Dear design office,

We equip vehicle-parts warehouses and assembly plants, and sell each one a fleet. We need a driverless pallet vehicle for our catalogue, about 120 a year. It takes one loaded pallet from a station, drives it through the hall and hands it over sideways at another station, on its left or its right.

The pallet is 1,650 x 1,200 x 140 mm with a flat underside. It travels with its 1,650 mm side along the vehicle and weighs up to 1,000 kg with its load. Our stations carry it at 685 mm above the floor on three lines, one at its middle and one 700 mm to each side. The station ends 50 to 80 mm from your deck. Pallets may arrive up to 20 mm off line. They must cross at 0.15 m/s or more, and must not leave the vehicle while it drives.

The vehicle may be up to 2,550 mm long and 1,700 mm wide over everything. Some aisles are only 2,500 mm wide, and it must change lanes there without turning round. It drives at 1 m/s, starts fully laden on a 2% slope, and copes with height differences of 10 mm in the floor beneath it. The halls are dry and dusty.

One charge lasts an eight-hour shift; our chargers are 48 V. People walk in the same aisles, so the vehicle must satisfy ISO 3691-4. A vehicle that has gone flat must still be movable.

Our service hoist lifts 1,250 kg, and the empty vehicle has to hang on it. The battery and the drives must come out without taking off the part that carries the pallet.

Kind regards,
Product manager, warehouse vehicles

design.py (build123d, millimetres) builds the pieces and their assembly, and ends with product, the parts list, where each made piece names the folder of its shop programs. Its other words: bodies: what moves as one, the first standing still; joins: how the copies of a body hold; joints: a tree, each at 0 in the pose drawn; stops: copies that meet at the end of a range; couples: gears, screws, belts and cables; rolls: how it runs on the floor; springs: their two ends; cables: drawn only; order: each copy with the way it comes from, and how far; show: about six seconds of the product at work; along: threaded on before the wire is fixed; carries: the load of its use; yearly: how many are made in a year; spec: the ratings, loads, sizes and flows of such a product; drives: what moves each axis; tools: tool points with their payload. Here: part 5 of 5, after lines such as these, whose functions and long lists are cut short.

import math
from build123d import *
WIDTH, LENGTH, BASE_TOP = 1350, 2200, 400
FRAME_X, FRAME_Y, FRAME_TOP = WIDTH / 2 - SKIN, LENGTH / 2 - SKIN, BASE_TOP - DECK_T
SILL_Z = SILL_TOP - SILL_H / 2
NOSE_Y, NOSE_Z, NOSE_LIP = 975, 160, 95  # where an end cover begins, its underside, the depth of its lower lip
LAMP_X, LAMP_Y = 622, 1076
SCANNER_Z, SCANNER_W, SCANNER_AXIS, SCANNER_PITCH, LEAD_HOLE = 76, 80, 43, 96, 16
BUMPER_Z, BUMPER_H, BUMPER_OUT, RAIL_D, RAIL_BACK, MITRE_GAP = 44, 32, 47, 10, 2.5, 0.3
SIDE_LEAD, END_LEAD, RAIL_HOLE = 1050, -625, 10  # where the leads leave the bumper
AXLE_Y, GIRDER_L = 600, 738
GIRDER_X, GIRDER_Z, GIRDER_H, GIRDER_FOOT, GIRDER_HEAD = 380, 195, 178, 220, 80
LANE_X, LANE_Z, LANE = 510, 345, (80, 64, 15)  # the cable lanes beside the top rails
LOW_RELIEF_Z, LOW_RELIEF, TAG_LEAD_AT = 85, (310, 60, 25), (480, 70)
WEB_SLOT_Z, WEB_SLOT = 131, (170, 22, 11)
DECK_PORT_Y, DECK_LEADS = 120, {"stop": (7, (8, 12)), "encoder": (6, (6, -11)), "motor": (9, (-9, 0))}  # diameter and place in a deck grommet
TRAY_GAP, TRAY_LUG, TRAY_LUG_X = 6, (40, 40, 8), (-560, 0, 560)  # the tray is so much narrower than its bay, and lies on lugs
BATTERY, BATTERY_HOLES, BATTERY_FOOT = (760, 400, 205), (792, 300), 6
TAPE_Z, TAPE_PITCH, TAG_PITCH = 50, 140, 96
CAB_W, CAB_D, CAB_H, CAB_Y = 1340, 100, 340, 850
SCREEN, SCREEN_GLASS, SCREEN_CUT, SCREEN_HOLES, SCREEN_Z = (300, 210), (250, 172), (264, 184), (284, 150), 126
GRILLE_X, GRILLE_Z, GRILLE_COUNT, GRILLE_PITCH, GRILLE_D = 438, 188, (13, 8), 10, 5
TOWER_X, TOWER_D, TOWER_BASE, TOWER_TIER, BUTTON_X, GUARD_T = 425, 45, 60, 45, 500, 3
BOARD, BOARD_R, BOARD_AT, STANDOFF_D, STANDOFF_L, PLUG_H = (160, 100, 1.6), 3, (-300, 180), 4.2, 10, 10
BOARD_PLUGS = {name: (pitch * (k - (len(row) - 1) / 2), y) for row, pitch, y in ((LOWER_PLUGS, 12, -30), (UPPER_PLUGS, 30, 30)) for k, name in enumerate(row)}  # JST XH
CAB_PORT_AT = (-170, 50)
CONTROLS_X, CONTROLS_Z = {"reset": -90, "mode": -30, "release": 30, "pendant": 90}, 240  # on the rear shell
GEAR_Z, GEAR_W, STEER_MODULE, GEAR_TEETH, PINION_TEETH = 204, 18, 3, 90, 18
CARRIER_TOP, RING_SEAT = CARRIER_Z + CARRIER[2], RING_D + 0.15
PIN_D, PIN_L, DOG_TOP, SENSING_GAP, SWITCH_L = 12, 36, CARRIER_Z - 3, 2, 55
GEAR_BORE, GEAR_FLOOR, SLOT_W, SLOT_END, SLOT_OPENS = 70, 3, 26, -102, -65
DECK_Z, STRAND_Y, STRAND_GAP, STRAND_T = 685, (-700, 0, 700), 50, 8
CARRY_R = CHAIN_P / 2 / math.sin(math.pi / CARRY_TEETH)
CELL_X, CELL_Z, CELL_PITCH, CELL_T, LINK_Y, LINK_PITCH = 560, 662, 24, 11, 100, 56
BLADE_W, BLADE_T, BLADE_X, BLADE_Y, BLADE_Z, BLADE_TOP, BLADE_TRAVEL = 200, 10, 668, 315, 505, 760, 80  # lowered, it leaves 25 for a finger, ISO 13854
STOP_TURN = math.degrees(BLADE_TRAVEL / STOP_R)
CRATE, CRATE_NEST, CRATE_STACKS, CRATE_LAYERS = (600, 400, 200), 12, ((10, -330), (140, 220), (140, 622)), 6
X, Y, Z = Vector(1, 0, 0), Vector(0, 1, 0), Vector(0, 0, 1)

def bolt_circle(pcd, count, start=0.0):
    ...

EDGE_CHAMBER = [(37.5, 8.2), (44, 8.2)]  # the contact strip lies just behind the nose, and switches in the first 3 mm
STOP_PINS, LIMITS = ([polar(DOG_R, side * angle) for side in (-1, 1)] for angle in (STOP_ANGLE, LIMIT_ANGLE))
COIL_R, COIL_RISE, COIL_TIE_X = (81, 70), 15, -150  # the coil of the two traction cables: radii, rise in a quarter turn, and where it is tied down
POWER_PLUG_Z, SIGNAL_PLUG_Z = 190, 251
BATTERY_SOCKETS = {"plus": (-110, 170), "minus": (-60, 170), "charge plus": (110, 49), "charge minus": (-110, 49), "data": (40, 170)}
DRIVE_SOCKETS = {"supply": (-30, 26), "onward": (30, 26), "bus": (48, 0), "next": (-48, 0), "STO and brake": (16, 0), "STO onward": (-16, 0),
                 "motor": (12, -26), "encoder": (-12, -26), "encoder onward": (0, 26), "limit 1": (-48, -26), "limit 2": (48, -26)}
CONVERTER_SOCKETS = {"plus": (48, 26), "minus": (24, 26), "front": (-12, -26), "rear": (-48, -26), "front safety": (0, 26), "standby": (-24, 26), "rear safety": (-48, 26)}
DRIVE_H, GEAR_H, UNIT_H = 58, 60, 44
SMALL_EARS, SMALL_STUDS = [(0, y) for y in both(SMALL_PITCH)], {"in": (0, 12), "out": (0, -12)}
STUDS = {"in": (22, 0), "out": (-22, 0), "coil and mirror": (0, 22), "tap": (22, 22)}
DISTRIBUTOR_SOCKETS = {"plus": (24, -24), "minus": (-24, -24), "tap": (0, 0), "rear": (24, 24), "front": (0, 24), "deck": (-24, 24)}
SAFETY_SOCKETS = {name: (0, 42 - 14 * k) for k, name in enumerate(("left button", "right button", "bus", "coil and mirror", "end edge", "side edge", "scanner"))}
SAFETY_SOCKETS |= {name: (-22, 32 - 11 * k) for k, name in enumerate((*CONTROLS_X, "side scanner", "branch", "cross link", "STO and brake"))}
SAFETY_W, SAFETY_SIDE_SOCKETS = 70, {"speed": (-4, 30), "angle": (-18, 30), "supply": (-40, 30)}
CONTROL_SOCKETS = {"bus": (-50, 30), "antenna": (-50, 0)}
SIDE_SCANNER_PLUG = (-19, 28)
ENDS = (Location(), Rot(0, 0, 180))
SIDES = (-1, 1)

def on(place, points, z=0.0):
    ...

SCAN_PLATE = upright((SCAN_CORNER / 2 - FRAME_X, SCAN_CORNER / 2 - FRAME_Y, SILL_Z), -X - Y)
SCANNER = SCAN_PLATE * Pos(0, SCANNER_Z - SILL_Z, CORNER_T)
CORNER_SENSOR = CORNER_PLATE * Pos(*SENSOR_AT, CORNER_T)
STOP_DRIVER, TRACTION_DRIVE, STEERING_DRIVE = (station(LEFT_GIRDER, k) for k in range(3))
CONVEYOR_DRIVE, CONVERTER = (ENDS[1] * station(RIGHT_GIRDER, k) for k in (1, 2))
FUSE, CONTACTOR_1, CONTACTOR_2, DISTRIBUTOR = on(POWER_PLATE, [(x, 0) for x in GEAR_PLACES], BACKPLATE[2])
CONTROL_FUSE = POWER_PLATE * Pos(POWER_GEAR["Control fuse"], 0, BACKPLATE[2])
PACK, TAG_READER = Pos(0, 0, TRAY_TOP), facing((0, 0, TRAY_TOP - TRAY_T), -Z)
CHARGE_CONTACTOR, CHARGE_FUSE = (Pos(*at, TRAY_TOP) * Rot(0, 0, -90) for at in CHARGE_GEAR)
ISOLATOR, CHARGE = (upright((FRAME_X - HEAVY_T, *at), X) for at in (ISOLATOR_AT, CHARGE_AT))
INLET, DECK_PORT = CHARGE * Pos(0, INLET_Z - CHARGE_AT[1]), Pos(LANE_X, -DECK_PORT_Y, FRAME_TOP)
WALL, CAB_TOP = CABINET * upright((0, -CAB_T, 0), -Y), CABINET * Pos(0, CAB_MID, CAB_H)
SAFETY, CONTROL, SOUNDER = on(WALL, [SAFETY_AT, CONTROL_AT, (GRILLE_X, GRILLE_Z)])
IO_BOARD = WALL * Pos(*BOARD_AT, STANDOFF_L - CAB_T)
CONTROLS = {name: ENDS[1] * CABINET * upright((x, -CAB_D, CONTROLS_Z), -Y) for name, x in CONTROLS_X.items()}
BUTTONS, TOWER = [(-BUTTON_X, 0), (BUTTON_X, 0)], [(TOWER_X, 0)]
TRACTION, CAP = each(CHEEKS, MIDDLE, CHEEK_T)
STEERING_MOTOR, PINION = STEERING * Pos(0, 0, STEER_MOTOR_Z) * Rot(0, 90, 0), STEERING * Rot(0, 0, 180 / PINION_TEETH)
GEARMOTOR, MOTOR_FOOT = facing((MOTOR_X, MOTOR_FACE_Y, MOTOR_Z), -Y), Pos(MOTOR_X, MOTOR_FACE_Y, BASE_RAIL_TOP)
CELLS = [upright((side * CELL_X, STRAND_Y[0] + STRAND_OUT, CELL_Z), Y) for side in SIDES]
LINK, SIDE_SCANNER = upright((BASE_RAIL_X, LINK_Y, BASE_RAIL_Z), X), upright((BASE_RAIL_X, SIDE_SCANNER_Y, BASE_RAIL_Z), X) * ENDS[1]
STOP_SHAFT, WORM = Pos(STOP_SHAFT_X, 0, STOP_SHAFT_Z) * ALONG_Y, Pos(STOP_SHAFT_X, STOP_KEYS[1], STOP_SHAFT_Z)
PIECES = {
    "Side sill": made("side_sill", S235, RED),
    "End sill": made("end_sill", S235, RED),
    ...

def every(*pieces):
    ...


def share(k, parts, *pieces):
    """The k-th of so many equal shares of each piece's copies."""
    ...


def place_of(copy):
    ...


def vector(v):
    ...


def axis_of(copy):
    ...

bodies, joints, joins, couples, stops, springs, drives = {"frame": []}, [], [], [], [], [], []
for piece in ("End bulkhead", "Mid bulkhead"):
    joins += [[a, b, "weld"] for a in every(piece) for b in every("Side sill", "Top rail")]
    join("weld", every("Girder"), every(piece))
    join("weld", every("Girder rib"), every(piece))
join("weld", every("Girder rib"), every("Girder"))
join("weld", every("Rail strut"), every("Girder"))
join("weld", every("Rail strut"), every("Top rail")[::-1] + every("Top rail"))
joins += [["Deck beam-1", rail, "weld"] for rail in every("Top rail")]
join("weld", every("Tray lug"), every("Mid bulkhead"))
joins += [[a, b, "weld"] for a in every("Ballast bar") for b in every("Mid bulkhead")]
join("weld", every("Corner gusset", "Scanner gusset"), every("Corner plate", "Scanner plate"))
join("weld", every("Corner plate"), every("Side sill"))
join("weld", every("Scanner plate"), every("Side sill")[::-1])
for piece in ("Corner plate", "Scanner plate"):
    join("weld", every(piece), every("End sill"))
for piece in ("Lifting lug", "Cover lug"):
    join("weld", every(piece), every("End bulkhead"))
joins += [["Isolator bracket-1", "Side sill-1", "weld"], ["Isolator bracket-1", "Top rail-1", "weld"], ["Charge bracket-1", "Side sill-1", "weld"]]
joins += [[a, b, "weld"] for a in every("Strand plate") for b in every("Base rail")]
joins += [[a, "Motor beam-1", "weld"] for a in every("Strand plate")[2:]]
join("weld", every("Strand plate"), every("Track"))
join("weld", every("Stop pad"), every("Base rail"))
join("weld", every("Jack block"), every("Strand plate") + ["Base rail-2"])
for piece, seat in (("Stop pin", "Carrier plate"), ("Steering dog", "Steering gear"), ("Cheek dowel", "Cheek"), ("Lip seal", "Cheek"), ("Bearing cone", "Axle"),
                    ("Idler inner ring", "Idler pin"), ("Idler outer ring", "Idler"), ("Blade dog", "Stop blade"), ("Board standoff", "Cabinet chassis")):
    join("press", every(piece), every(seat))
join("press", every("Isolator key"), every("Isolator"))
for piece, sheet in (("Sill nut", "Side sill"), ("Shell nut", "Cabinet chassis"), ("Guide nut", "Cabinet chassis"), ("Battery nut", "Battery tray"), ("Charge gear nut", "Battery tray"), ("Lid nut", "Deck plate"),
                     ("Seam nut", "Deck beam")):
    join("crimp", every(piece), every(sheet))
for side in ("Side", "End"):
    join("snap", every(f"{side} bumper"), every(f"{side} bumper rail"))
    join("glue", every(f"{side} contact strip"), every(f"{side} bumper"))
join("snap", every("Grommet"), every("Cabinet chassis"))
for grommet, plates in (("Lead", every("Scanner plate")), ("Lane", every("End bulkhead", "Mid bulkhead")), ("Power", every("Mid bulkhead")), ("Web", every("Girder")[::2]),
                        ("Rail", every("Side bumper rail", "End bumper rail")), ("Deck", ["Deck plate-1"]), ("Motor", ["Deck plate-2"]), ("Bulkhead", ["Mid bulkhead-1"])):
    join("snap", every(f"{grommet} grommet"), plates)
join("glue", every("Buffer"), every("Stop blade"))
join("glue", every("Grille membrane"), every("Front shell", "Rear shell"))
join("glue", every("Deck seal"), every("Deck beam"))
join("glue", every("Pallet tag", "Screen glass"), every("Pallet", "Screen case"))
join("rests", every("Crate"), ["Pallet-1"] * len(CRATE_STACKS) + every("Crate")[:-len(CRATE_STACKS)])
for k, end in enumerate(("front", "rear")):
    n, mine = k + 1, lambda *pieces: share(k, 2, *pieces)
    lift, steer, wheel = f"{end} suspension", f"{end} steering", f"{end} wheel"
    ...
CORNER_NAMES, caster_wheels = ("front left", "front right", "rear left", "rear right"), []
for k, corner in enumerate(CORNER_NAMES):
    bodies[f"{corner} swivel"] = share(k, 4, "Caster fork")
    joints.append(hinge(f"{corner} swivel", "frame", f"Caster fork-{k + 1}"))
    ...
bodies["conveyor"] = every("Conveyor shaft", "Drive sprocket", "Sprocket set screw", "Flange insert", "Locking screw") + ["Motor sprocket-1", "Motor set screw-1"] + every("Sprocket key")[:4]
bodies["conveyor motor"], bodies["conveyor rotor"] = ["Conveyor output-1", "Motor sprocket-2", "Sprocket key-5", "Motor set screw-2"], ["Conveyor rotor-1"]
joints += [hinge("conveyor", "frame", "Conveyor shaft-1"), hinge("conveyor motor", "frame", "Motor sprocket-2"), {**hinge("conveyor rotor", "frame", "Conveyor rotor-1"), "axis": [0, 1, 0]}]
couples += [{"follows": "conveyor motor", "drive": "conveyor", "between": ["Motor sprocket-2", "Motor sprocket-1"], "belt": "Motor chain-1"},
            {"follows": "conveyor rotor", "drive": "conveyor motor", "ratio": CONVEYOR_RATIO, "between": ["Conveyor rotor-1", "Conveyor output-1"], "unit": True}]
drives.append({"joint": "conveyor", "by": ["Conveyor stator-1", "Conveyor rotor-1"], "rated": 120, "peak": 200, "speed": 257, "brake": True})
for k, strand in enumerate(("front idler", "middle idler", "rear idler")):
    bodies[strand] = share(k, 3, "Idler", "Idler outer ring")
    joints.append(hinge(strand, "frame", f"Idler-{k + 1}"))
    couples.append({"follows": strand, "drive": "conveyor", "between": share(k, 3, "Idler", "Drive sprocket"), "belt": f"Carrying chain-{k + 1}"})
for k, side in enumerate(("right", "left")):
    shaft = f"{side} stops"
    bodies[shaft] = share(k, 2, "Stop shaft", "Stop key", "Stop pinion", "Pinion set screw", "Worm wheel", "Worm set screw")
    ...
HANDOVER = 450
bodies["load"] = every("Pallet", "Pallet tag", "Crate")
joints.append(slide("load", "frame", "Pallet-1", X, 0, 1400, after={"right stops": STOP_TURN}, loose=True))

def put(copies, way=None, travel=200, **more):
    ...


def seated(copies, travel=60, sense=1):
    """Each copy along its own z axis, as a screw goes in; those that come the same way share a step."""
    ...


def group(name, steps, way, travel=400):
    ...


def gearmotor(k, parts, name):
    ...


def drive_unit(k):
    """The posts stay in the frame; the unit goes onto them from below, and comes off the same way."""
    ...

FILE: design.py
def pallet_stops(k):
    mine, out = lambda *pieces: share(k, 2, *pieces), X * (1 - 2 * k)
    along, keys, pinions, blocks = Z.cross(out), mine("Stop key"), mine("Stop pinion"), mine("Pillow block")
    threaded_on = lambda copies, way, far: put(copies, path=[vector(way * far), vector(Z * 250)])
    steps = put(mine("Stop shaft"), -along, 1300) + put([keys[1]], out, 100) + threaded_on(mine("Worm case", "Worm wheel"), -along, 330) + seated(mine("Worm screw"), 70)
    steps += threaded_on(blocks[:1], -along, 100) + put([keys[0], keys[2]], out, 100) + threaded_on(pinions[:1], -along, 70) + threaded_on(pinions[1:], along, 100) + threaded_on(blocks[1:], along, 60)
    steps += seated(mine("Pinion set screw", "Worm set screw"))
    for b in (2 * k, 2 * k + 1):
        one = lambda *pieces: share(b, 4, *pieces)
        bracket = put(one("Stop bracket")) + seated(one("Slide rail")) + seated(one("Slide rail screw")) + put(one("Slide block"), Z, 120)
        steps += group(f"bracket {b}", bracket, out, 100) + seated(one("Stop bracket bolt", "Pillow screw"))
        blade = put(one("Stop blade")) + put(one("Rack"), -out, 60) + seated(one("Rack screw")) + put(one("Blade dog"), -out, 70) + put(one("Buffer"), -out, 70)
        steps += group(f"blade {b}", blade, out, 150) + seated(one("Slide block screw"))
    return steps + put(mine("Pinion guard"), path=[vector(out * -25), vector(Z * 250)]) + seated(mine("Pinion guard screw"))


def conveyor():
    steps = put(every("Base rail")) + seated(every("Stop pad"))
    for k in range(3):
        plates, blocks = share(k, 3, "Strand plate"), share(k, 3, "Jack block")
        strand = put(share(k, 3, "Track")) + put(plates[:1], -Y, 50) + put(plates[1:], Y, 50) + put(blocks[:1], -Y, 50) + put(blocks[1:], Y, 50)
        steps += group(f"strand {k}", strand, Z)
    steps += put(every("Motor beam"), -Z) + put(every("Jack block")[-1:], Z) + put(every("Wear strip"), Z) + seated(every("Strip screw"))
    for k in range(3):
        inner_rings, outer_rings = share(k, 3, "Idler inner ring"), share(k, 3, "Idler outer ring")
        idler = put(share(k, 3, "Idler")) + put([inner_rings[0], outer_rings[0]], -Y, 40) + put(share(k, 3, "Idler pin"), Y, 70) + put([inner_rings[1], outer_rings[1]], Y, 40) + seated(share(k, 3, "Idler spacer"))
        steps += group(f"idler {k}", idler, X, 150)
    steps += seated(every("Jack nut"), 15) + seated(every("Take-up plate")) + seated(every("Take-up screw")) + seated(every("Jack screw"), 100)
    keys, sleeves, bearing = every("Sprocket key"), every("Shaft sleeve"), lambda k: share(k, 3, "Flange housing", "Flange insert")
    shaft = put(every("Conveyor shaft")) + put([keys[3]], X, 30) + put(["Motor sprocket-1"], Y, 200) + seated(["Motor set screw-1"]) + put(bearing(2), Y, 150) + seated(["Locking screw-3"])
    shaft += put([keys[2]], X, 30) + put(["Drive sprocket-3"], Y, 100) + put(every("Sprocket guard"), -Y, 1450) + put(sleeves[1:], -Y, 1350) + put([keys[1]], X, 30) + put(["Drive sprocket-2"], -Y, 800)
    shaft += put(bearing(1), -Y, 750) + put(sleeves[:1], -Y, 700) + put(bearing(0), -Y, 150) + put([keys[0]], X, 30) + put(["Drive sprocket-1"], -Y, 100) + seated(every("Sprocket set screw") + every("Locking screw")[:2])
    steps += seated(every("Photocell", "Optical link", "Side scanner")) + seated(every("Photocell screw", "Link screw", "Side scanner screw")) + pallet_stops(0) + pallet_stops(1) + group("main shaft", shaft, -X, 300)
    slid_back = {"Sprocket guard-1": [0, -135, 0]}
    steps += seated(every("Housing screw")) + put(every("Guard standoff"), path=[vector(Y * -20), vector(Z * 300)], aside=slid_back)
    motor = put(every("Motor bracket")) + put(gearmotor(0, 1, "Conveyor"), -Y, 120) + seated(every("Conveyor motor screw")) + put([keys[4]], X, 30) + put(["Motor sprocket-2"], Y, 80) + seated(["Motor set screw-2"])
    steps += group("conveyor drive", motor, Z, 250) + seated(every("Bracket washer")) + seated(every("Bracket bolt")) + put(every("Motor chain", "Carrying chain"), in_place="threaded")
    steps += put(every("Chain guard"), path=[vector(X * 200), vector(Z * 200)]) + seated(every("Guard screw", "Standoff screw"))
    steps = group("conveyor deck", steps, Z)
    for nut in every("Top nut"):
        steps += put([nut], path=[vector(Z * 22), vector(X * math.copysign(250, place_of(nut).position.X))])
    return steps


def cabinet(k):
    mine, out = lambda *pieces: share(k, 2, *pieces), Y * (2 * k - 1)
    chassis = put(mine("Cabinet chassis")) + put(mine("Board standoff"), -out, 30) + seated(mine("Shell nut", "Guide nut")) + seated(mine("Grommet"), 30) + put(mine("Pallet guide"), -out, 40) + seated(mine("Guide screw"))
    steps = group(f"chassis {k}", chassis, Z) + put(mine("Guide post"), out, 150) + seated(mine("Cabinet bolt"))
    steps += seated(mine("IO board", "Safety controller", "Sounder") + every(("Vehicle controller", "Radio")[k]), 150) + seated(mine("Board screw", "Unit screw"))
    shell = put(every(("Front shell", "Rear shell")[k])) + seated(mine("Grille membrane")) + seated(mine("Button guard")) + seated(mine("Stop button"), 100) + put(mine("Tower base", "Green tier", "Amber tier", "Red tier"), Z, 60) + seated(mine("Panel nut"))
    if k:
        shell += seated(every("Antenna", "Reset button", "Mode switch", "Brake release", "Pendant socket")) + seated(every("Antenna nut", "Control nut"))
    else:
        shell += put(every("Screen case", "Screen glass"), out, 80) + seated(every("Screen screw"))
    return steps + group(f"shell {k}", shell, out, 200) + seated(mine("Shell screw"))


def nose(k):
    mine, out, side = lambda *pieces: share(k, 2, *pieces), Y * (2 * k - 1), X * (1 - 2 * k)
    steps = seated(mine("Corner sensor")) + seated(mine("Sensor nut"), 30)
    for name, way in (("Side", side), ("End", out)):
        steps += put(mine(f"{name} bumper rail"), way, 60)
    steps += seated(mine("Bumper screw")) + seated(every("Rail grommet")[k::2], 30)
    for name, way in (("Side", side), ("End", out)):
        steps += group(f"{name} edge {k}", put(mine(f"{name} bumper")) + put(mine(f"{name} contact strip"), Z.cross(way), 2400), way, 80)
    cover = put(mine("End cover")) + seated(mine("Corner lamp")) + seated(mine("Lamp nut"), 30)
    return steps + group(f"end cover {k}", cover, out) + seated(mine("End cover screw")) + seated(mine("Eye bolt"))


order = put(every("Side sill")) + put(every("Mid bulkhead"), Z, 450) + put(every("Tray lug"), -Z) + put(every("Ballast bar"), -Z) + put(every("Girder"), Z, 450) + put(every("Girder rib"), -Z) + put(every("End bulkhead"), Z, 450)
order += put(every("Rail strut", "Isolator bracket", "Charge bracket"), Z, 350) + put(every("Top rail"), Z) + put(every("Deck beam"), Z)
for k, out in enumerate((-Y, Y)):
    order += put(share(k, 2, "Lifting lug", "Cover lug"), out) + seated(share(k, 2, "Corner plate", "Scanner plate")) + put(share(k, 2, "End sill", "Corner gusset", "Scanner gusset"), -Z)
for grommet in every("Lead grommet", "Bulkhead grommet", "Lane grommet", "Power grommet", "Web grommet"):
    order += seated([grommet], 30)
for k in range(4):
    order += put(share(k, 4, "Caster plate", "Caster fork", "Caster wheel"), -Z, 250)
    for row, side in enumerate(SIDES):
        order += put(share(k, 4, "Caster bolt")[row::2], path=[vector(Z * -34), vector(Y * side * 70), vector(Z * -250)])
    order += put(share(k, 4, "Caster nut"), path=[vector(Z * 30), vector(X * SIDES[k % 2] * 320)])
tray = put(every("Battery tray")) + seated(every("Battery nut", "Charge gear nut")) + seated(every("Charge fuse", "Charge contactor")) + seated(every("Charge gear screw"))
order += [{"group": "tray", "steps": tray}] + put(["@tray"], path=[vector(Y * (TRAY_GAP / 2)), vector(Z * 20), vector(X * -1350)]) + seated(every("Tray screw", "Sill nut", "Seam nut"))
order += put(every("Tag reader", "Tape sensor"), -Z) + seated(every("Earth strap")) + seated(every("Tag reader screw", "Tape sensor screw", "Strap screw")) + drive_unit(0) + drive_unit(1)
for drive in every("Traction drive", "Conveyor drive"):  # these go in beside a strut, and then behind it
    out, aside = Vector(axis_of(drive)), Y * math.copysign(100, -place_of(drive).position.Y)
    order += put([drive], path=[vector(out * 80), vector(aside), vector(out * 270)])
order += seated(every("Steering drive", "Stop driver", "Converter", "Backplate spacer"), 350) + seated(every("Drive screw"))
power_plate = put(every("Backplate")) + seated(every("Fuse", "Control fuse", "Distributor", "Contactor")) + seated(every("Power gear screw"))
order += [{"group": "power plate", "steps": power_plate}] + put(["@power plate"], path=[vector(X * 75), vector(Z * 300)]) + seated(every("Backplate screw"))
order += put(every("Isolator"), path=[vector(X * -18), vector(Y * 120), vector(X * 150)]) + seated(every("Isolator nut")) + seated(every("Isolator key"))
order += put(every("Charge plate", "Charge contact"), X, 60) + put(every("Charge plate screw"), path=[vector(X * -20), vector(Z * 110), vector(X * 150)])
order += seated(every("Charge inlet")) + seated(every("Inlet nut"), 40)
order += put(every("Battery"), path=[vector(Z * 1.5), vector(X * -1200)]) + seated(every("Battery bolt"))
order += put(every("Deck plate"), Z) + seated(every("Deck screw", "Seam screw", "Deck seal", "Deck grommet", "Motor grommet", "Lid nut")) + seated(every("Deck lid")) + seated(every("Lid screw"))
order += put(every("Foot plate"), Z) + seated(every("Foot bolt")) + seated(every("Stud")) + seated(every("Foot nut"), 130) + seated(every("Levelling nut"))
hatch = put(every("Service hatch")) + seated(every("Hatch pull")) + seated(every("Pull screw"))
order += group("hatch", hatch, X) + put(["Side cover-1"], X) + put(every("Side cover")[1:], -X) + seated(every("Side cover screw", "Sill screw"))
order += conveyor() + cabinet(0) + cabinet(1) + seated(every("Scanner"), 100) + seated(every("Scanner screw")) + nose(0) + nose(1)
order += group("pallet", put(every("Pallet")) + seated(every("Pallet tag")), Z)
for k in range(CRATE_LAYERS):
    order += put(share(k, CRATE_LAYERS, "Crate"), Z, 100)


# Cables
# They are tied to each other and to the frame every 200 and end in plugs; ties and plug shells are left out


class Run:
    """A cable's way from corner to corner. A coordinate that is left out stays as it is, and so does the body."""

    def __init__(self, start):
        self.corners = [("frame", Vector(start), None)]

    def to(self, x=None, y=None, z=None, on=None, radius=None):
        body, here, _ = self.corners[-1]
        self.corners.append((on or body, Vector(*[old if new is None else new for old, new in zip(here, (x, y, z))]), radius))
        return self

    def into(self, socket, on=None):
        return self.to(*socket, on=on)

    def via(self, other):
        """Goes on backward along another run."""
        self.corners += reversed(other.corners)
        return self

    def at_rear(self):
        """The same way in the other half of the vehicle."""
        self.corners = [(body, Vector(-at.X, -at.Y, at.Z), radius) for body, at, radius in self.corners]
        return self


def cable(d, finish, run, end="front"):
    """Each corner is rounded to its own radius or to four and a half diameters, as far as its legs allow."""
    carriers, points, radii = zip(*run.corners)
    legs = [b - a for a, b in zip(points, points[1:])]
    ways = [leg.normalized() for leg in legs]
    wanted = [0, *[(radius or 4.5 * d) * math.tan(math.radians(a.get_angle(b)) / 2) for a, b, radius in zip(ways, ways[1:], radii[1:])], 0]
    room = [min(1, leg.length / max(a + b, 1)) for leg, a, b in zip(legs, wanted, wanted[1:])]
    through = [(carriers[0], points[0], ways[0])]
    for k in range(1, len(legs)):
        cut = wanted[k] * min(room[k - 1], room[k])
        through += [(carriers[k], points[k] - ways[k - 1] * cut, ways[k - 1]), (carriers[k], points[k] + ways[k] * cut, ways[k])]
    through.append((carriers[-1], points[-1], ways[-1]))
    through = [spot for spot, following in zip(through, through[1:]) if (spot[1] - following[1]).length > 1] + through[-1:]
    return {"d": d, "finish": finish, "through": [[body if body == "frame" else f"{end} {body}", vector(at), vector(way)] for body, at, way in through]}


def spot(place, x, y, z):
    return (place * Pos(x, y, z)).position


def sockets(place, named, z):
    return {name: spot(place, *at, z) for name, at in named.items()}


def jumper(first, second, x):
    return Run(first).to(x).to(y=second.Y, z=second.Z).into(second)


IO, SAFE, HOST = sockets(IO_BOARD, BOARD_PLUGS, BOARD[2] + PLUG_H), sockets(SAFETY, SAFETY_SOCKETS, UNIT_H), sockets(CONTROL, CONTROL_SOCKETS, UNIT_H)
STOPS, WHEEL, STEER, DECK = (sockets(place, DRIVE_SOCKETS, DRIVE_H) for place in (STOP_DRIVER, TRACTION_DRIVE, STEERING_DRIVE, CONVEYOR_DRIVE))
SAFE |= {name: spot(SAFETY, SAFETY_W / 2 + 4, *at) for name, at in SAFETY_SIDE_SOCKETS.items()}
PORT = {name: spot(ENDS[1] * DECK_PORT, *at, 0) for name, (_, at) in DECK_LEADS.items()}
DC, BUSBAR, FUSED = sockets(CONVERTER, CONVERTER_SOCKETS, DRIVE_H), sockets(DISTRIBUTOR, DISTRIBUTOR_SOCKETS, GEAR_H), sockets(FUSE, STUDS, GEAR_H - 20)
K1, K2, K3 = (sockets(place, STUDS, GEAR_H) for place in (CONTACTOR_1, CONTACTOR_2, CHARGE_CONTACTOR))
CHARGE_FUSED = sockets(CHARGE_FUSE, STUDS, GEAR_H - 20)
TAP_FUSE = sockets(CONTROL_FUSE, SMALL_STUDS, GEAR_H)
CELL = {name: spot(PACK, BATTERY[0] / 2 + 20, *at) for name, at in BATTERY_SOCKETS.items()}
LOOM_Y, PORT_LOOM_Y, SAFETY_LOOM_Y, OUTER_LOOM_Y, BACK_LOOM_Y = (-CAB_Y - v for v in (47, 59, 69, 81, 33))  # the planes in which the looms lie
SLOT_Z, LOW_Z, MID_Z, HIGH_Z, CROSS_Z = GIRDER_Z + WEB_SLOT_Z, 342, 356, 369, 324  # the girder's slot, three tiers in the lanes, and over the battery
FEED_X, PORT_X, PORT_Z = LANE_X - 5, CAB_PORT_AT[0], BASE_TOP + CAB_PORT_AT[1]
POWER, PLUS, SIGNAL_LEAD, BUS, SAFETY_LEAD, MINUS = "orange rubber", "red rubber", "grey rubber", "#5b3f8c rubber", "yellow rubber", "black rubber"


def down(plug, level, x, z):
    """From the board, along the cabinet and down through one of the grommets in its floor."""
    return Run(IO[plug]).to(y=LOOM_Y).to(z=level).to(x).to(z=z)


def safe(socket, x):
    return Run(SAFE[socket]).to(y=SAFETY_LOOM_Y).to(x)


def safe_outer(socket, x):
    """From the safety controller's second row of sockets."""
    return Run(SAFE[socket]).to(y=OUTER_LOOM_Y).to(x)


def branch():
    """From the safety controller, along the cabinet's floor and into the other lane."""
    return safe_outer("branch", -458).to(z=414).to(300).to(350, PORT_LOOM_Y).to(420, z=462).to(505).to(z=HIGH_Z)


def behind(plug, x, z):
    """From the board, and out through the cabinet's back."""
    return Run(IO[plug]).to(y=PORT_LOOM_Y).to(z=z).to(x)


def edge_lead(socket, x, side):
    """Down the nose, and through the scanner's plate into the corner of the bumper."""
    inside, outside = (spot(SCAN_PLATE, 3 * side, BUMPER_Z - SILL_Z, z) for z in (-50, 38))
    return safe(socket, x).to(z=HIGH_Z).to(y=-1010 - 6 * side).to(z=290).to(inside.X, inside.Y, 200).into(inside).into(outside)


def to_traction_motor(socket, y, r, plug):
    """It is tied to the carrier, and formed to a coil of one and a half turns about the steering axis, which winds and unwinds as the wheel is steered.
    From the coil it goes down the slewing bearing and out under the gear."""
    low = CARRIER_TOP + 6
    run = Run(WHEEL[socket]).to(-525).to(z=SLOT_Z).to(-330).to(COIL_TIE_X - 40, -r - AXLE_Y, low, on="suspension")
    for k, (u, v) in enumerate(bolt_circle(2 * math.sqrt(2) * r, 4, -45) + bolt_circle(2 * math.sqrt(2) * r, 4, -45)[:3]):
        run.to(u, v - AXLE_Y, low + COIL_RISE * k, radius=r if k < 6 else None)
    run.to(y=y - AXLE_Y).to(10).to(z=GEAR_Z + GEAR_FLOOR + 6, on="steering")
    return run.to(-64).to(-128, z=183).to(-190, plug.Y, plug.Z).into(plug)


def to_steering(socket, x, y):
    return Run(STEER[socket]).to(x).to(z=SLOT_Z).to(y=y - AXLE_Y).to(-345)


def trunk_half():
    return down("trunk", 495, -510, HIGH_Z).to(y=-100).to(-300, z=348)


def cross_link_half():
    return safe_outer("cross link", -540).to(z=500).to(y=BACK_LOOM_Y, z=480).to(-518, z=440).to(z=HIGH_Z).to(y=-80).to(-300, z=MID_Z)


def to_corner_sensor():
    plug, bend = (spot(CORNER_SENSOR, 0, 0, z) for z in (-24, -54))
    return down("corner", 505, 520, LOW_Z).to(y=bend.Y).to(z=290).to(bend.X, z=200).into(bend).into(plug)


def to_side_scanner():
    """Out through the cabinet's back, along the deck and under the base rail."""
    plug = spot(SIDE_SCANNER, -SCANNER_W / 2 - 12, *SIDE_SCANNER_PLUG)
    return safe_outer("side scanner", -448).to(z=PORT_Z - 12).to(PORT_X + 12).to(y=plug.Y + 25).to(plug.X).to(z=plug.Z).into(plug)


def from_monitor(socket, x, z):
    """From the side of the safety controller, down to the drives."""
    return Run(SAFE[socket]).to(-530).to(x, PORT_LOOM_Y).to(z=z)


def to_converter(run, x, z, socket):
    """Through the floor of the rear cabinet, and along the left lane."""
    return run.to(z=HIGH_Z + 9).at_rear().to(y=820).to(x, 720).to(y=640, z=z).to(y=DC[socket].Y).to(z=DC[socket].Z).into(DC[socket])

def each_end():
    """(diameter, colour, run) for the front half."""
    scanner, bend = (spot(SCANNER, 0, 0, z) for z in (-12, -42))
    power_plug, signal_plug = spot(TRACTION, 57, -5, POWER_PLUG_Z - 14), spot(TRACTION, 75, 13, SIGNAL_PLUG_Z - 8)
    steering_plugs = spot(STEERING_MOTOR, 0, 48, 118), spot(STEERING_MOTOR, 0, -48, 154)
    buttons, tower = [spot(CAB_TOP, x, -4, GUARD_T - 50) for x, _ in BUTTONS], spot(CAB_TOP, TOWER_X, 3, -16)
    cells, link, worm = [spot(cell, 0, -12, CELL_T / 2) for cell in CELLS], spot(ENDS[1] * LINK, 0, -18, 13), spot(ENDS[1] * WORM, -158, 0, 42)
    leads = [
        (6, BUS, Run(IO["controller"]).to(y=OUTER_LOOM_Y).to(z=658).to(HOST["bus"].X).to(z=HOST["bus"].Z).into(HOST["bus"])),
        (5, BUS, safe("bus", -450).to(-390, z=IO["safety"].Z).to(IO["safety"].X).into(IO["safety"])),
        (5, SIGNAL_LEAD, Run(IO["tower"]).to(y=LOOM_Y).to(z=690).to(tower.X).into(tower)),
        (5, SIGNAL_LEAD, Run(IO["sounder"]).to(y=LOOM_Y).to(z=672).to(GRILLE_X - 40).to(z=BASE_TOP + GRILLE_Z + 48)),
        (5, SAFETY_LEAD, safe("left button", -545).to(z=660).to(buttons[0].X, buttons[0].Y).into(buttons[0])),
        (5, SAFETY_LEAD, safe("right button", -470).to(z=664).to(440).to(buttons[1].X, buttons[1].Y).into(buttons[1])),
        (5, SAFETY_LEAD, safe("scanner", -520).to(z=HIGH_Z - 10).to(y=-996).to(z=290).to(bend.X, bend.Y, 200).into(bend).into(scanner)),
        (4, SAFETY_LEAD, edge_lead("side edge", -512, -1).to(-FRAME_X + 20, -SIDE_LEAD).to(-FRAME_X - EDGE_CHAMBER[0][0])),
        (4, SAFETY_LEAD, edge_lead("end edge", -505, 1).to(END_LEAD, 20 - FRAME_Y).to(y=-FRAME_Y - EDGE_CHAMBER[0][0])),
        (4, SIGNAL_LEAD, down("left lamp", 515, -529, LOW_Z).to(y=-LAMP_Y).to(-LAMP_X).to(z=NOSE_Z + 14)),
        (4, SIGNAL_LEAD, down("right lamp", 515, 529, LOW_Z).to(y=-LAMP_Y).to(LAMP_X).to(z=NOSE_Z + 14)),
        (4, SIGNAL_LEAD, to_corner_sensor()),
        (5, SAFETY_LEAD, to_side_scanner()),
        (6, SAFETY_LEAD, from_monitor("speed", -491, LOW_Z).to(y=WHEEL["encoder onward"].Y).to(z=WHEEL["encoder onward"].Z).into(WHEEL["encoder onward"])),
        (6, SAFETY_LEAD, from_monitor("angle", -510, CROSS_Z).to(y=STEER["encoder onward"].Y).to(-477, z=STEER["encoder onward"].Z).into(STEER["encoder onward"])),
        (6, SAFETY_LEAD, safe_outer("STO and brake", -552).to(z=465).to(-527, BACK_LOOM_Y, 425).to(z=LOW_Z + 14).to(y=STEER["STO and brake"].Y, z=LOW_Z - 20).to(z=STEER["STO and brake"].Z).into(STEER["STO and brake"])),
        (6, SAFETY_LEAD, jumper(STEER["STO onward"], WHEEL["STO and brake"], -490)),
        (6, SAFETY_LEAD, jumper(WHEEL["STO onward"], STOPS["STO and brake"], -490)),
        (5, BUS, down("tape", 505, -520, LOW_Z - 8).to(y=-985).to(z=TAPE_Z).to(-90)),
        (6, BUS, down("drives", 485, -500, LOW_Z).to(y=STEER["bus"].Y, z=STEER["bus"].Z).into(STEER["bus"])),
        (6, BUS, jumper(STEER["next"], WHEEL["bus"], -474)),
        (6, BUS, jumper(WHEEL["next"], STOPS["bus"], -474)),
        (10, POWER, jumper(WHEEL["onward"], STEER["supply"], -492)),
        (10, POWER, jumper(STEER["onward"], STOPS["supply"], -600)),
        (10, POWER, to_traction_motor("motor", -5, COIL_R[0], power_plug)),
        (7, SIGNAL_LEAD, to_traction_motor("encoder", 7, COIL_R[1], signal_plug)),
        (8, POWER, to_steering("motor", -552, 48).to(-260, z=378).to(70, on="suspension").to(170, z=steering_plugs[0].Z).into(steering_plugs[0])),
        (6, SIGNAL_LEAD, to_steering("encoder", -538, -48).to(-260, z=378).to(70, on="suspension").to(170, z=steering_plugs[1].Z).into(steering_plugs[1])),
        (7, POWER, Run(STOPS["motor"]).to(-530).to(z=LOW_Z).to(y=0).to(PORT["stop"].X, PORT["stop"].Y).to(z=532).to(-405, worm.Y).to(z=worm.Z).into(worm)),
        (4, SIGNAL_LEAD, behind("left cell", PORT_X - 8, PORT_Z - 8).to(y=cells[0].Y).to(z=620).to(cells[0].X).into(cells[0])),
        (4, SIGNAL_LEAD, behind("right cell", PORT_X + 8, PORT_Z + 8).to(y=cells[1].Y).to(z=620).to(cells[1].X).into(cells[1])),
        (4, SIGNAL_LEAD, behind("link", PORT_X, PORT_Z).to(y=-620).to(y=-500, z=430).to(y=link.Y).to(link.X).into(link)),
    ]
    for socket, x, (u, v) in zip(("limit 1", "limit 2"), (-524, -560), LIMITS):
        leads.append((4, SIGNAL_LEAD, to_steering(socket, x, math.copysign(72, v)).to(-135, on="suspension").to(-95, v - AXLE_Y).to(u).to(z=DOG_TOP + SENSING_GAP + SWITCH_L)))
    return leads


def feed():
    """Backward from the traction drive's supply, up into the lane."""
    return Run(WHEEL["supply"]).to(-FEED_X).to(y=-480).to(y=-340, z=LOW_Z)


def once():
    """(diameter, colour, run) for what the vehicle has only once."""
    switch, collector, inlet = ([spot(unit, u, 0, z) for u in (pole, -pole)] for unit, pole, z in ((ISOLATOR, 12, -52), (CHARGE, 12, -24), (INLET, 7, -34)))
    pendant = spot(ENDS[1] * CONTROLS["pendant"], 0, 0, -44)
    coil_1, coil_2, coil_3 = (contactor["coil and mirror"] for contactor in (K1, K2, K3))
    power_plug, signal_plug = spot(GEARMOTOR, 57, -5, POWER_PLUG_Z + 14), spot(GEARMOTOR, 75, 13, SIGNAL_PLUG_Z + 8)
    ramp = lambda socket, x, z: Run(BUSBAR[socket]).to(x).to(y=-690, z=z)
    return [
        (10, PLUS, Run(CELL["plus"]).to(520).to(y=FUSED["in"].Y, z=FUSED["in"].Z).into(FUSED["in"])),
        (10, PLUS, Run(FUSED["out"]).to(578).to(y=switch[0].Y, z=switch[0].Z).into(switch[0])),
        (10, PLUS, Run(switch[1]).to(535).to(y=K1["in"].Y, z=K1["in"].Z).into(K1["in"])),
        (10, PLUS, jumper(K1["out"], K2["in"], 504)),
        (10, PLUS, jumper(K2["out"], BUSBAR["plus"], 504)),
        (10, MINUS, Run(CELL["minus"]).to(603).to(y=-640).to(y=BUSBAR["minus"].Y, z=BUSBAR["minus"].Z).into(BUSBAR["minus"])),
        (7, PLUS, Run(collector[0]).to(600).to(560, z=205).to(K3["in"].X, K3["in"].Y).into(K3["in"])),
        (7, PLUS, Run(K3["out"]).to(z=200).to(y=CHARGE_FUSED["in"].Y).into(CHARGE_FUSED["in"])),
        (7, PLUS, Run(CHARGE_FUSED["out"]).to(z=205).to(445, CELL["charge plus"].Y).to(z=CELL["charge plus"].Z).into(CELL["charge plus"])),
        (7, MINUS, Run(collector[1]).to(540).to(450, CELL["charge minus"].Y).into(CELL["charge minus"])),
        (7, PLUS, Run(inlet[0]).to(585).to(y=CHARGE_FUSED["in"].Y).to(z=CHARGE_FUSED["in"].Z - 4).to(CHARGE_FUSED["in"].X + 8)),
        (7, MINUS, Run(inlet[1]).to(560).into(CELL["charge minus"] + X * 50 + Z * 8).into(CELL["charge minus"] + Z * 8)),
        (13, POWER, ramp("rear", 512, LOW_Z).to(FEED_X, -500).via(feed().at_rear())),
        (13, POWER, ramp("front", 527, LOW_Z).to(y=-400).to(y=-160, z=MID_Z + 2).to(300).to(-300, z=LOW_Z).to(-FEED_X).via(feed())),
        (10, POWER, ramp("deck", 541, LOW_Z).to(y=-200).to(y=20, z=CROSS_Z).to(-535).to(y=260).to(-555, 480, DECK["supply"].Z).to(y=DECK["supply"].Y).into(DECK["supply"])),
        (5, PLUS, jumper(K1["tap"], TAP_FUSE["in"], 484)),
        (5, PLUS, Run(TAP_FUSE["out"]).to(485).to(y=-330, z=CROSS_Z).to(y=-20).to(-486, z=LOW_Z).to(y=DC["plus"].Y).to(z=DC["plus"].Z).into(DC["plus"])),
        (5, MINUS, Run(BUSBAR["tap"]).to(560).to(y=-700, z=CROSS_Z).to(492, -400).to(y=-10).to(-478, z=LOW_Z).to(y=DC["minus"].Y).to(z=DC["minus"].Z).into(DC["minus"])),
        (6, POWER, down("supply", 475, -491, MID_Z).to(y=DC["front"].Y).to(z=DC["front"].Z).into(DC["front"])),
        (6, POWER, down("supply", 475, 498, LOW_Z).at_rear().to(-480, 760).to(y=DC["rear"].Y).to(z=DC["rear"].Z).into(DC["rear"])),
        (6, POWER, Run(SAFE["supply"]).to(-501).to(z=HIGH_Z).to(y=-300).to(-482, -180, MID_Z).to(y=DC["front safety"].Y).to(z=DC["front safety"].Z).into(DC["front safety"])),
        (6, POWER, to_converter(Run(SAFE["supply"]).to(-470).to(z=426).to(513), -472, HIGH_Z, "rear safety")),
        (6, POWER, to_converter(Run(pendant).to(y=BACK_LOOM_Y).to(z=450).to(522), -481, MID_Z, "standby")),
        (6, BUS, trunk_half().via(trunk_half().at_rear())),
        (6, BUS, down("panel", 495, 511, MID_Z).at_rear().to(y=DECK["bus"].Y).to(z=DECK["bus"].Z).into(DECK["bus"])),
        (6, BUS, Run(IO["panel"]).to(y=OUTER_LOOM_Y - 2).to(z=480).to(1 - SCREEN_CUT[0] / 2)),
        (6, BUS, Run(STOPS["next"]).to(-620).to(z=TAG_LEAD_AT[1]).to(-TAG_LEAD_AT[0]).to(y=0).to(-38)),
        (6, BUS, Run(STOPS["next"]).to(-520).at_rear().to(y=CELL["data"].Y, z=CELL["data"].Z).into(CELL["data"])),
        (5, SAFETY_LEAD, safe("coil and mirror", -430).to(z=430).to(-200, LOOM_Y + 10, 412).to(440).to(490, z=440).to(z=MID_Z).to(y=coil_1.Y).to(z=coil_1.Z).into(coil_1)),
        (5, SAFETY_LEAD, safe("coil and mirror", -495).to(z=CROSS_Z - 6).at_rear().to(483, 860).to(y=780, z=LOW_Z).to(y=coil_2.Y).to(z=coil_2.Z).into(coil_2)),
        (5, SAFETY_LEAD, branch().to(y=-110).to(coil_3.X, coil_3.Y, 290).into(coil_3)),
        (5, SAFETY_LEAD, branch().at_rear().to(y=660).to(-488, DECK["STO and brake"].Y, 310).to(z=DECK["STO and brake"].Z).into(DECK["STO and brake"])),
        (6, SAFETY_LEAD, cross_link_half().via(cross_link_half().at_rear())),
        *[(4, SAFETY_LEAD, safe_outer(name, x).to(z=BASE_TOP + CONTROLS_Z - 10).at_rear()) for name, x in CONTROLS_X.items()],
        (9, POWER, Run(power_plug).to(y=PORT["motor"].Y).to(PORT["motor"].X).to(z=MID_Z).to(y=DECK["motor"].Y).to(z=DECK["motor"].Z).into(DECK["motor"])),
        (6, SIGNAL_LEAD, Run(signal_plug).to(y=PORT["encoder"].Y).to(PORT["encoder"].X).to(z=MID_Z).to(y=DECK["encoder"].Y).to(z=DECK["encoder"].Z).into(DECK["encoder"])),
        (3, MINUS, Run(HOST["antenna"]).to(y=PORT_LOOM_Y).to(160).to(z=680).to(0).to(z=BASE_TOP + CAB_H - 16).at_rear()),
    ]


# Rails
#   48 V, 120 A: battery, 125 A fuse, isolator, two contactors in series, distributor; 25 mm2 (d 10), the minus straight to the distributor.
#     Its time-lag fuses: 40 A for each end, 25 A for the conveyor.
#   48 V, 60 A, to charge: collector, third contactor, 80 A fuse, the battery's own protected inlet; 10 mm2 (d 7), the minus straight to the battery.
#     That contactor has no resistor across it. The front safety controller closes it (d 5) only while the vehicle stands braked on a charger's floor tag,
#     and reads its mirror contact; so the collector is dead on the move, after a stop and with the isolator off.
#     A charger's plug, 40 A, goes into the finger-safe inlet behind the hatch, which reaches the same fuse past the contactor (d 7) and needs no controller.
#   24 V, 10 A: converter, tapped ahead of the contactors through a 10 A fuse, 1.5 mm2 (d 5). Its four outputs (d 6) draw 175 W of its 240 at the most:
#     front IO board 42 W and rear one 25 W, each fused 3 A; front safety controller 48 W and rear one 60 W, each fused 5 A.
#     A safety controller takes 6 W, and feeds its two scanners (6 W each), its contactor coils (6 W each) and its brakes (18 W each); none of this passes a board.
# Motors, at each end unless said otherwise
#   Traction, 25 A and 45 A peak: traction drive, fed by 2 x 10 mm2 (d 13); motor and 24 V brake on one cable (d 10), sine-cosine encoder and thermostat (d 7).
#   Steering, 10 A and 23 A peak: steering drive, fed on from the traction drive by 2 x 4 mm2 (d 10); motor (d 8), absolute encoder (d 6), two limit switches (d 4).
#   Pallet stops, 3 A: stop driver, fed on from the steering drive by 2 x 4 mm2 (d 10); motor, encoder and limit switches on one cable (d 7).
#     The blades start only while that side's scanner field is free, and the driver turns them back when its current shows 100 N more than their weight.
#   Conveyor, only one, 19 A and 32 A peak: conveyor drive, fed by 2 x 4 mm2 (d 10); motor and brake (d 9), Hall encoder (d 6).
# Stop circuit, PL d. At each end two buttons, two bumper strips, a scanner and a side scanner reach a safety controller in two channels (d 4 and 5).
#   A hard-wired two-channel cross link (d 6) joins the two controllers, so every one of these devices trips both.
#   Each controller holds one of the two main contactors, switches its precharge relay and reads its mirror contact on one lead (d 5); one that has welded bars the reset.
#   Each also feeds its end's drives, and the rear one the conveyor's too, with two STO channels and the brakes' 24 V (d 5 and 6). The brakes have
#   no other supply: it comes through two relay contacts in series, and a drive only passes it on to its motor's cable.
#   A button or bumper strip is an emergency stop: it cuts torque and brakes at once, the contactors open after that, unloaded, and it latches until the reset.
#   A scanner makes a protective stop: the drives brake into the battery for up to a second (SS1), then STO and the brakes hold. The contactors stay
#   closed, and the vehicle sounds and starts again by itself when the field has been free for 2 s.
#   Each end's traction and steering encoders are passed on from their drives to its safety controller (d 6), which so knows speed and direction in two channels.
#   It chooses the scanners' fields from these alone, and stops the vehicle above 1 m/s, or above 0.15 m/s with a docking field or a wheel turned past 30 degrees.
#   The chain noses stand 33 beyond the bumper to bridge the gap to a station, so the vehicle docks lengthwise. The side scanners are never muted: their plane
#   lies 140 under the noses, and their field reaches 150 beyond them whenever the vehicle moves sideways or spins. The bumper is for what lies lower.
# Rear panel, to the rear controller (d 4): the reset button; a key switch for auto, manual and tow; a socket for the pendant; and a hold-to-run button
#   that in tow frees both traction brakes, the front one over the cross link, with STO still on. With a flat battery, 24 V is fed in at the socket's 8 A poles.
#   It goes to the converter's standby input (d 6), which feeds only the two safety outputs: controllers, scanners and both brakes take 72 W, 3 A.
# IO board, at each end: outputs to two lamps, tower, sounder and station link, the corner sensor and link (d 4 and 5);
#   CAN to safety controller, tape sensor, drives and the other board (d 5 and 6). The front one also serves vehicle controller, screen and tag
#   reader, the rear one radio, conveyor drive and battery monitor. There is no fan: the drives are cooled by the girders.
cables = [cable(d, colour, run) for d, colour, run in each_end() + once()] + [cable(d, colour, run.at_rear(), "rear") for d, colour, run in each_end()]
RUN_OUT = math.degrees(HANDOVER / CARRY_R)
HARD_STOP = 1800  # N: the rated pallet at 1.8 m/s2, more than the tyres give, with no help from the chains
OVERRUN = 8000  # N: the rated pallet runs askew into one buffer alone at 0.2 m/s, and the chains go on pulling
loads = [{"on": "Stop blade-1", "newtons": OVERRUN, "way": [1, 0, 0], "at": [BLADE_X, -BLADE_Y, (DECK_Z + BLADE_TOP) / 2]},
         {"on": "Pallet guide-1", "newtons": HARD_STOP, "way": [0, -1, 0]}]
product = {
    "name": "Heavy-load pallet AGV with a chain deck",
    "yearly": 120,
    "pieces": PIECES,
    "bodies": bodies,
    "joins": joins,
    "joints": joints,
    "stops": stops,
    "couples": couples,
    "springs": springs,
    "drives": drives,
    "tools": [{"on": "Wear strip-2", "at": [0, 0, DECK_Z], "payload_kg": 1000}],
    "rolls": {"along": [0, -1, 0], "wheels": [["front wheel", "Tyre-1"], ["rear wheel", "Tyre-2"], *caster_wheels]},
    "carries": [{"on": every("Wear strip"), "newtons": 9810}],
    "cables": cables,
    "order": order,
    "show": [
        {"move": {"roll": 700}, "seconds": 1.5},
        {"move": {"front steering": 90, "rear steering": 90, "right stops": STOP_TURN, "left stops": STOP_TURN}, "seconds": 1.2},
        {"move": {"conveyor": RUN_OUT, "load": HANDOVER}, "seconds": 1.3, "steady": True},
        {"move": {"conveyor": 0, "load": 0}, "seconds": 1.3, "steady": True},
        {"move": {"front steering": 0, "rear steering": 0, "right stops": 0, "left stops": 0}, "seconds": 1},
        {"move": {"roll": 0}, "seconds": 1.2},
    ],
    "spec": {"size": [LENGTH + 90, WIDTH + 156, None], "grams": 1013000, "volts": 48, "watts": 3800, "run_hours": 8, "loads": loads},
}
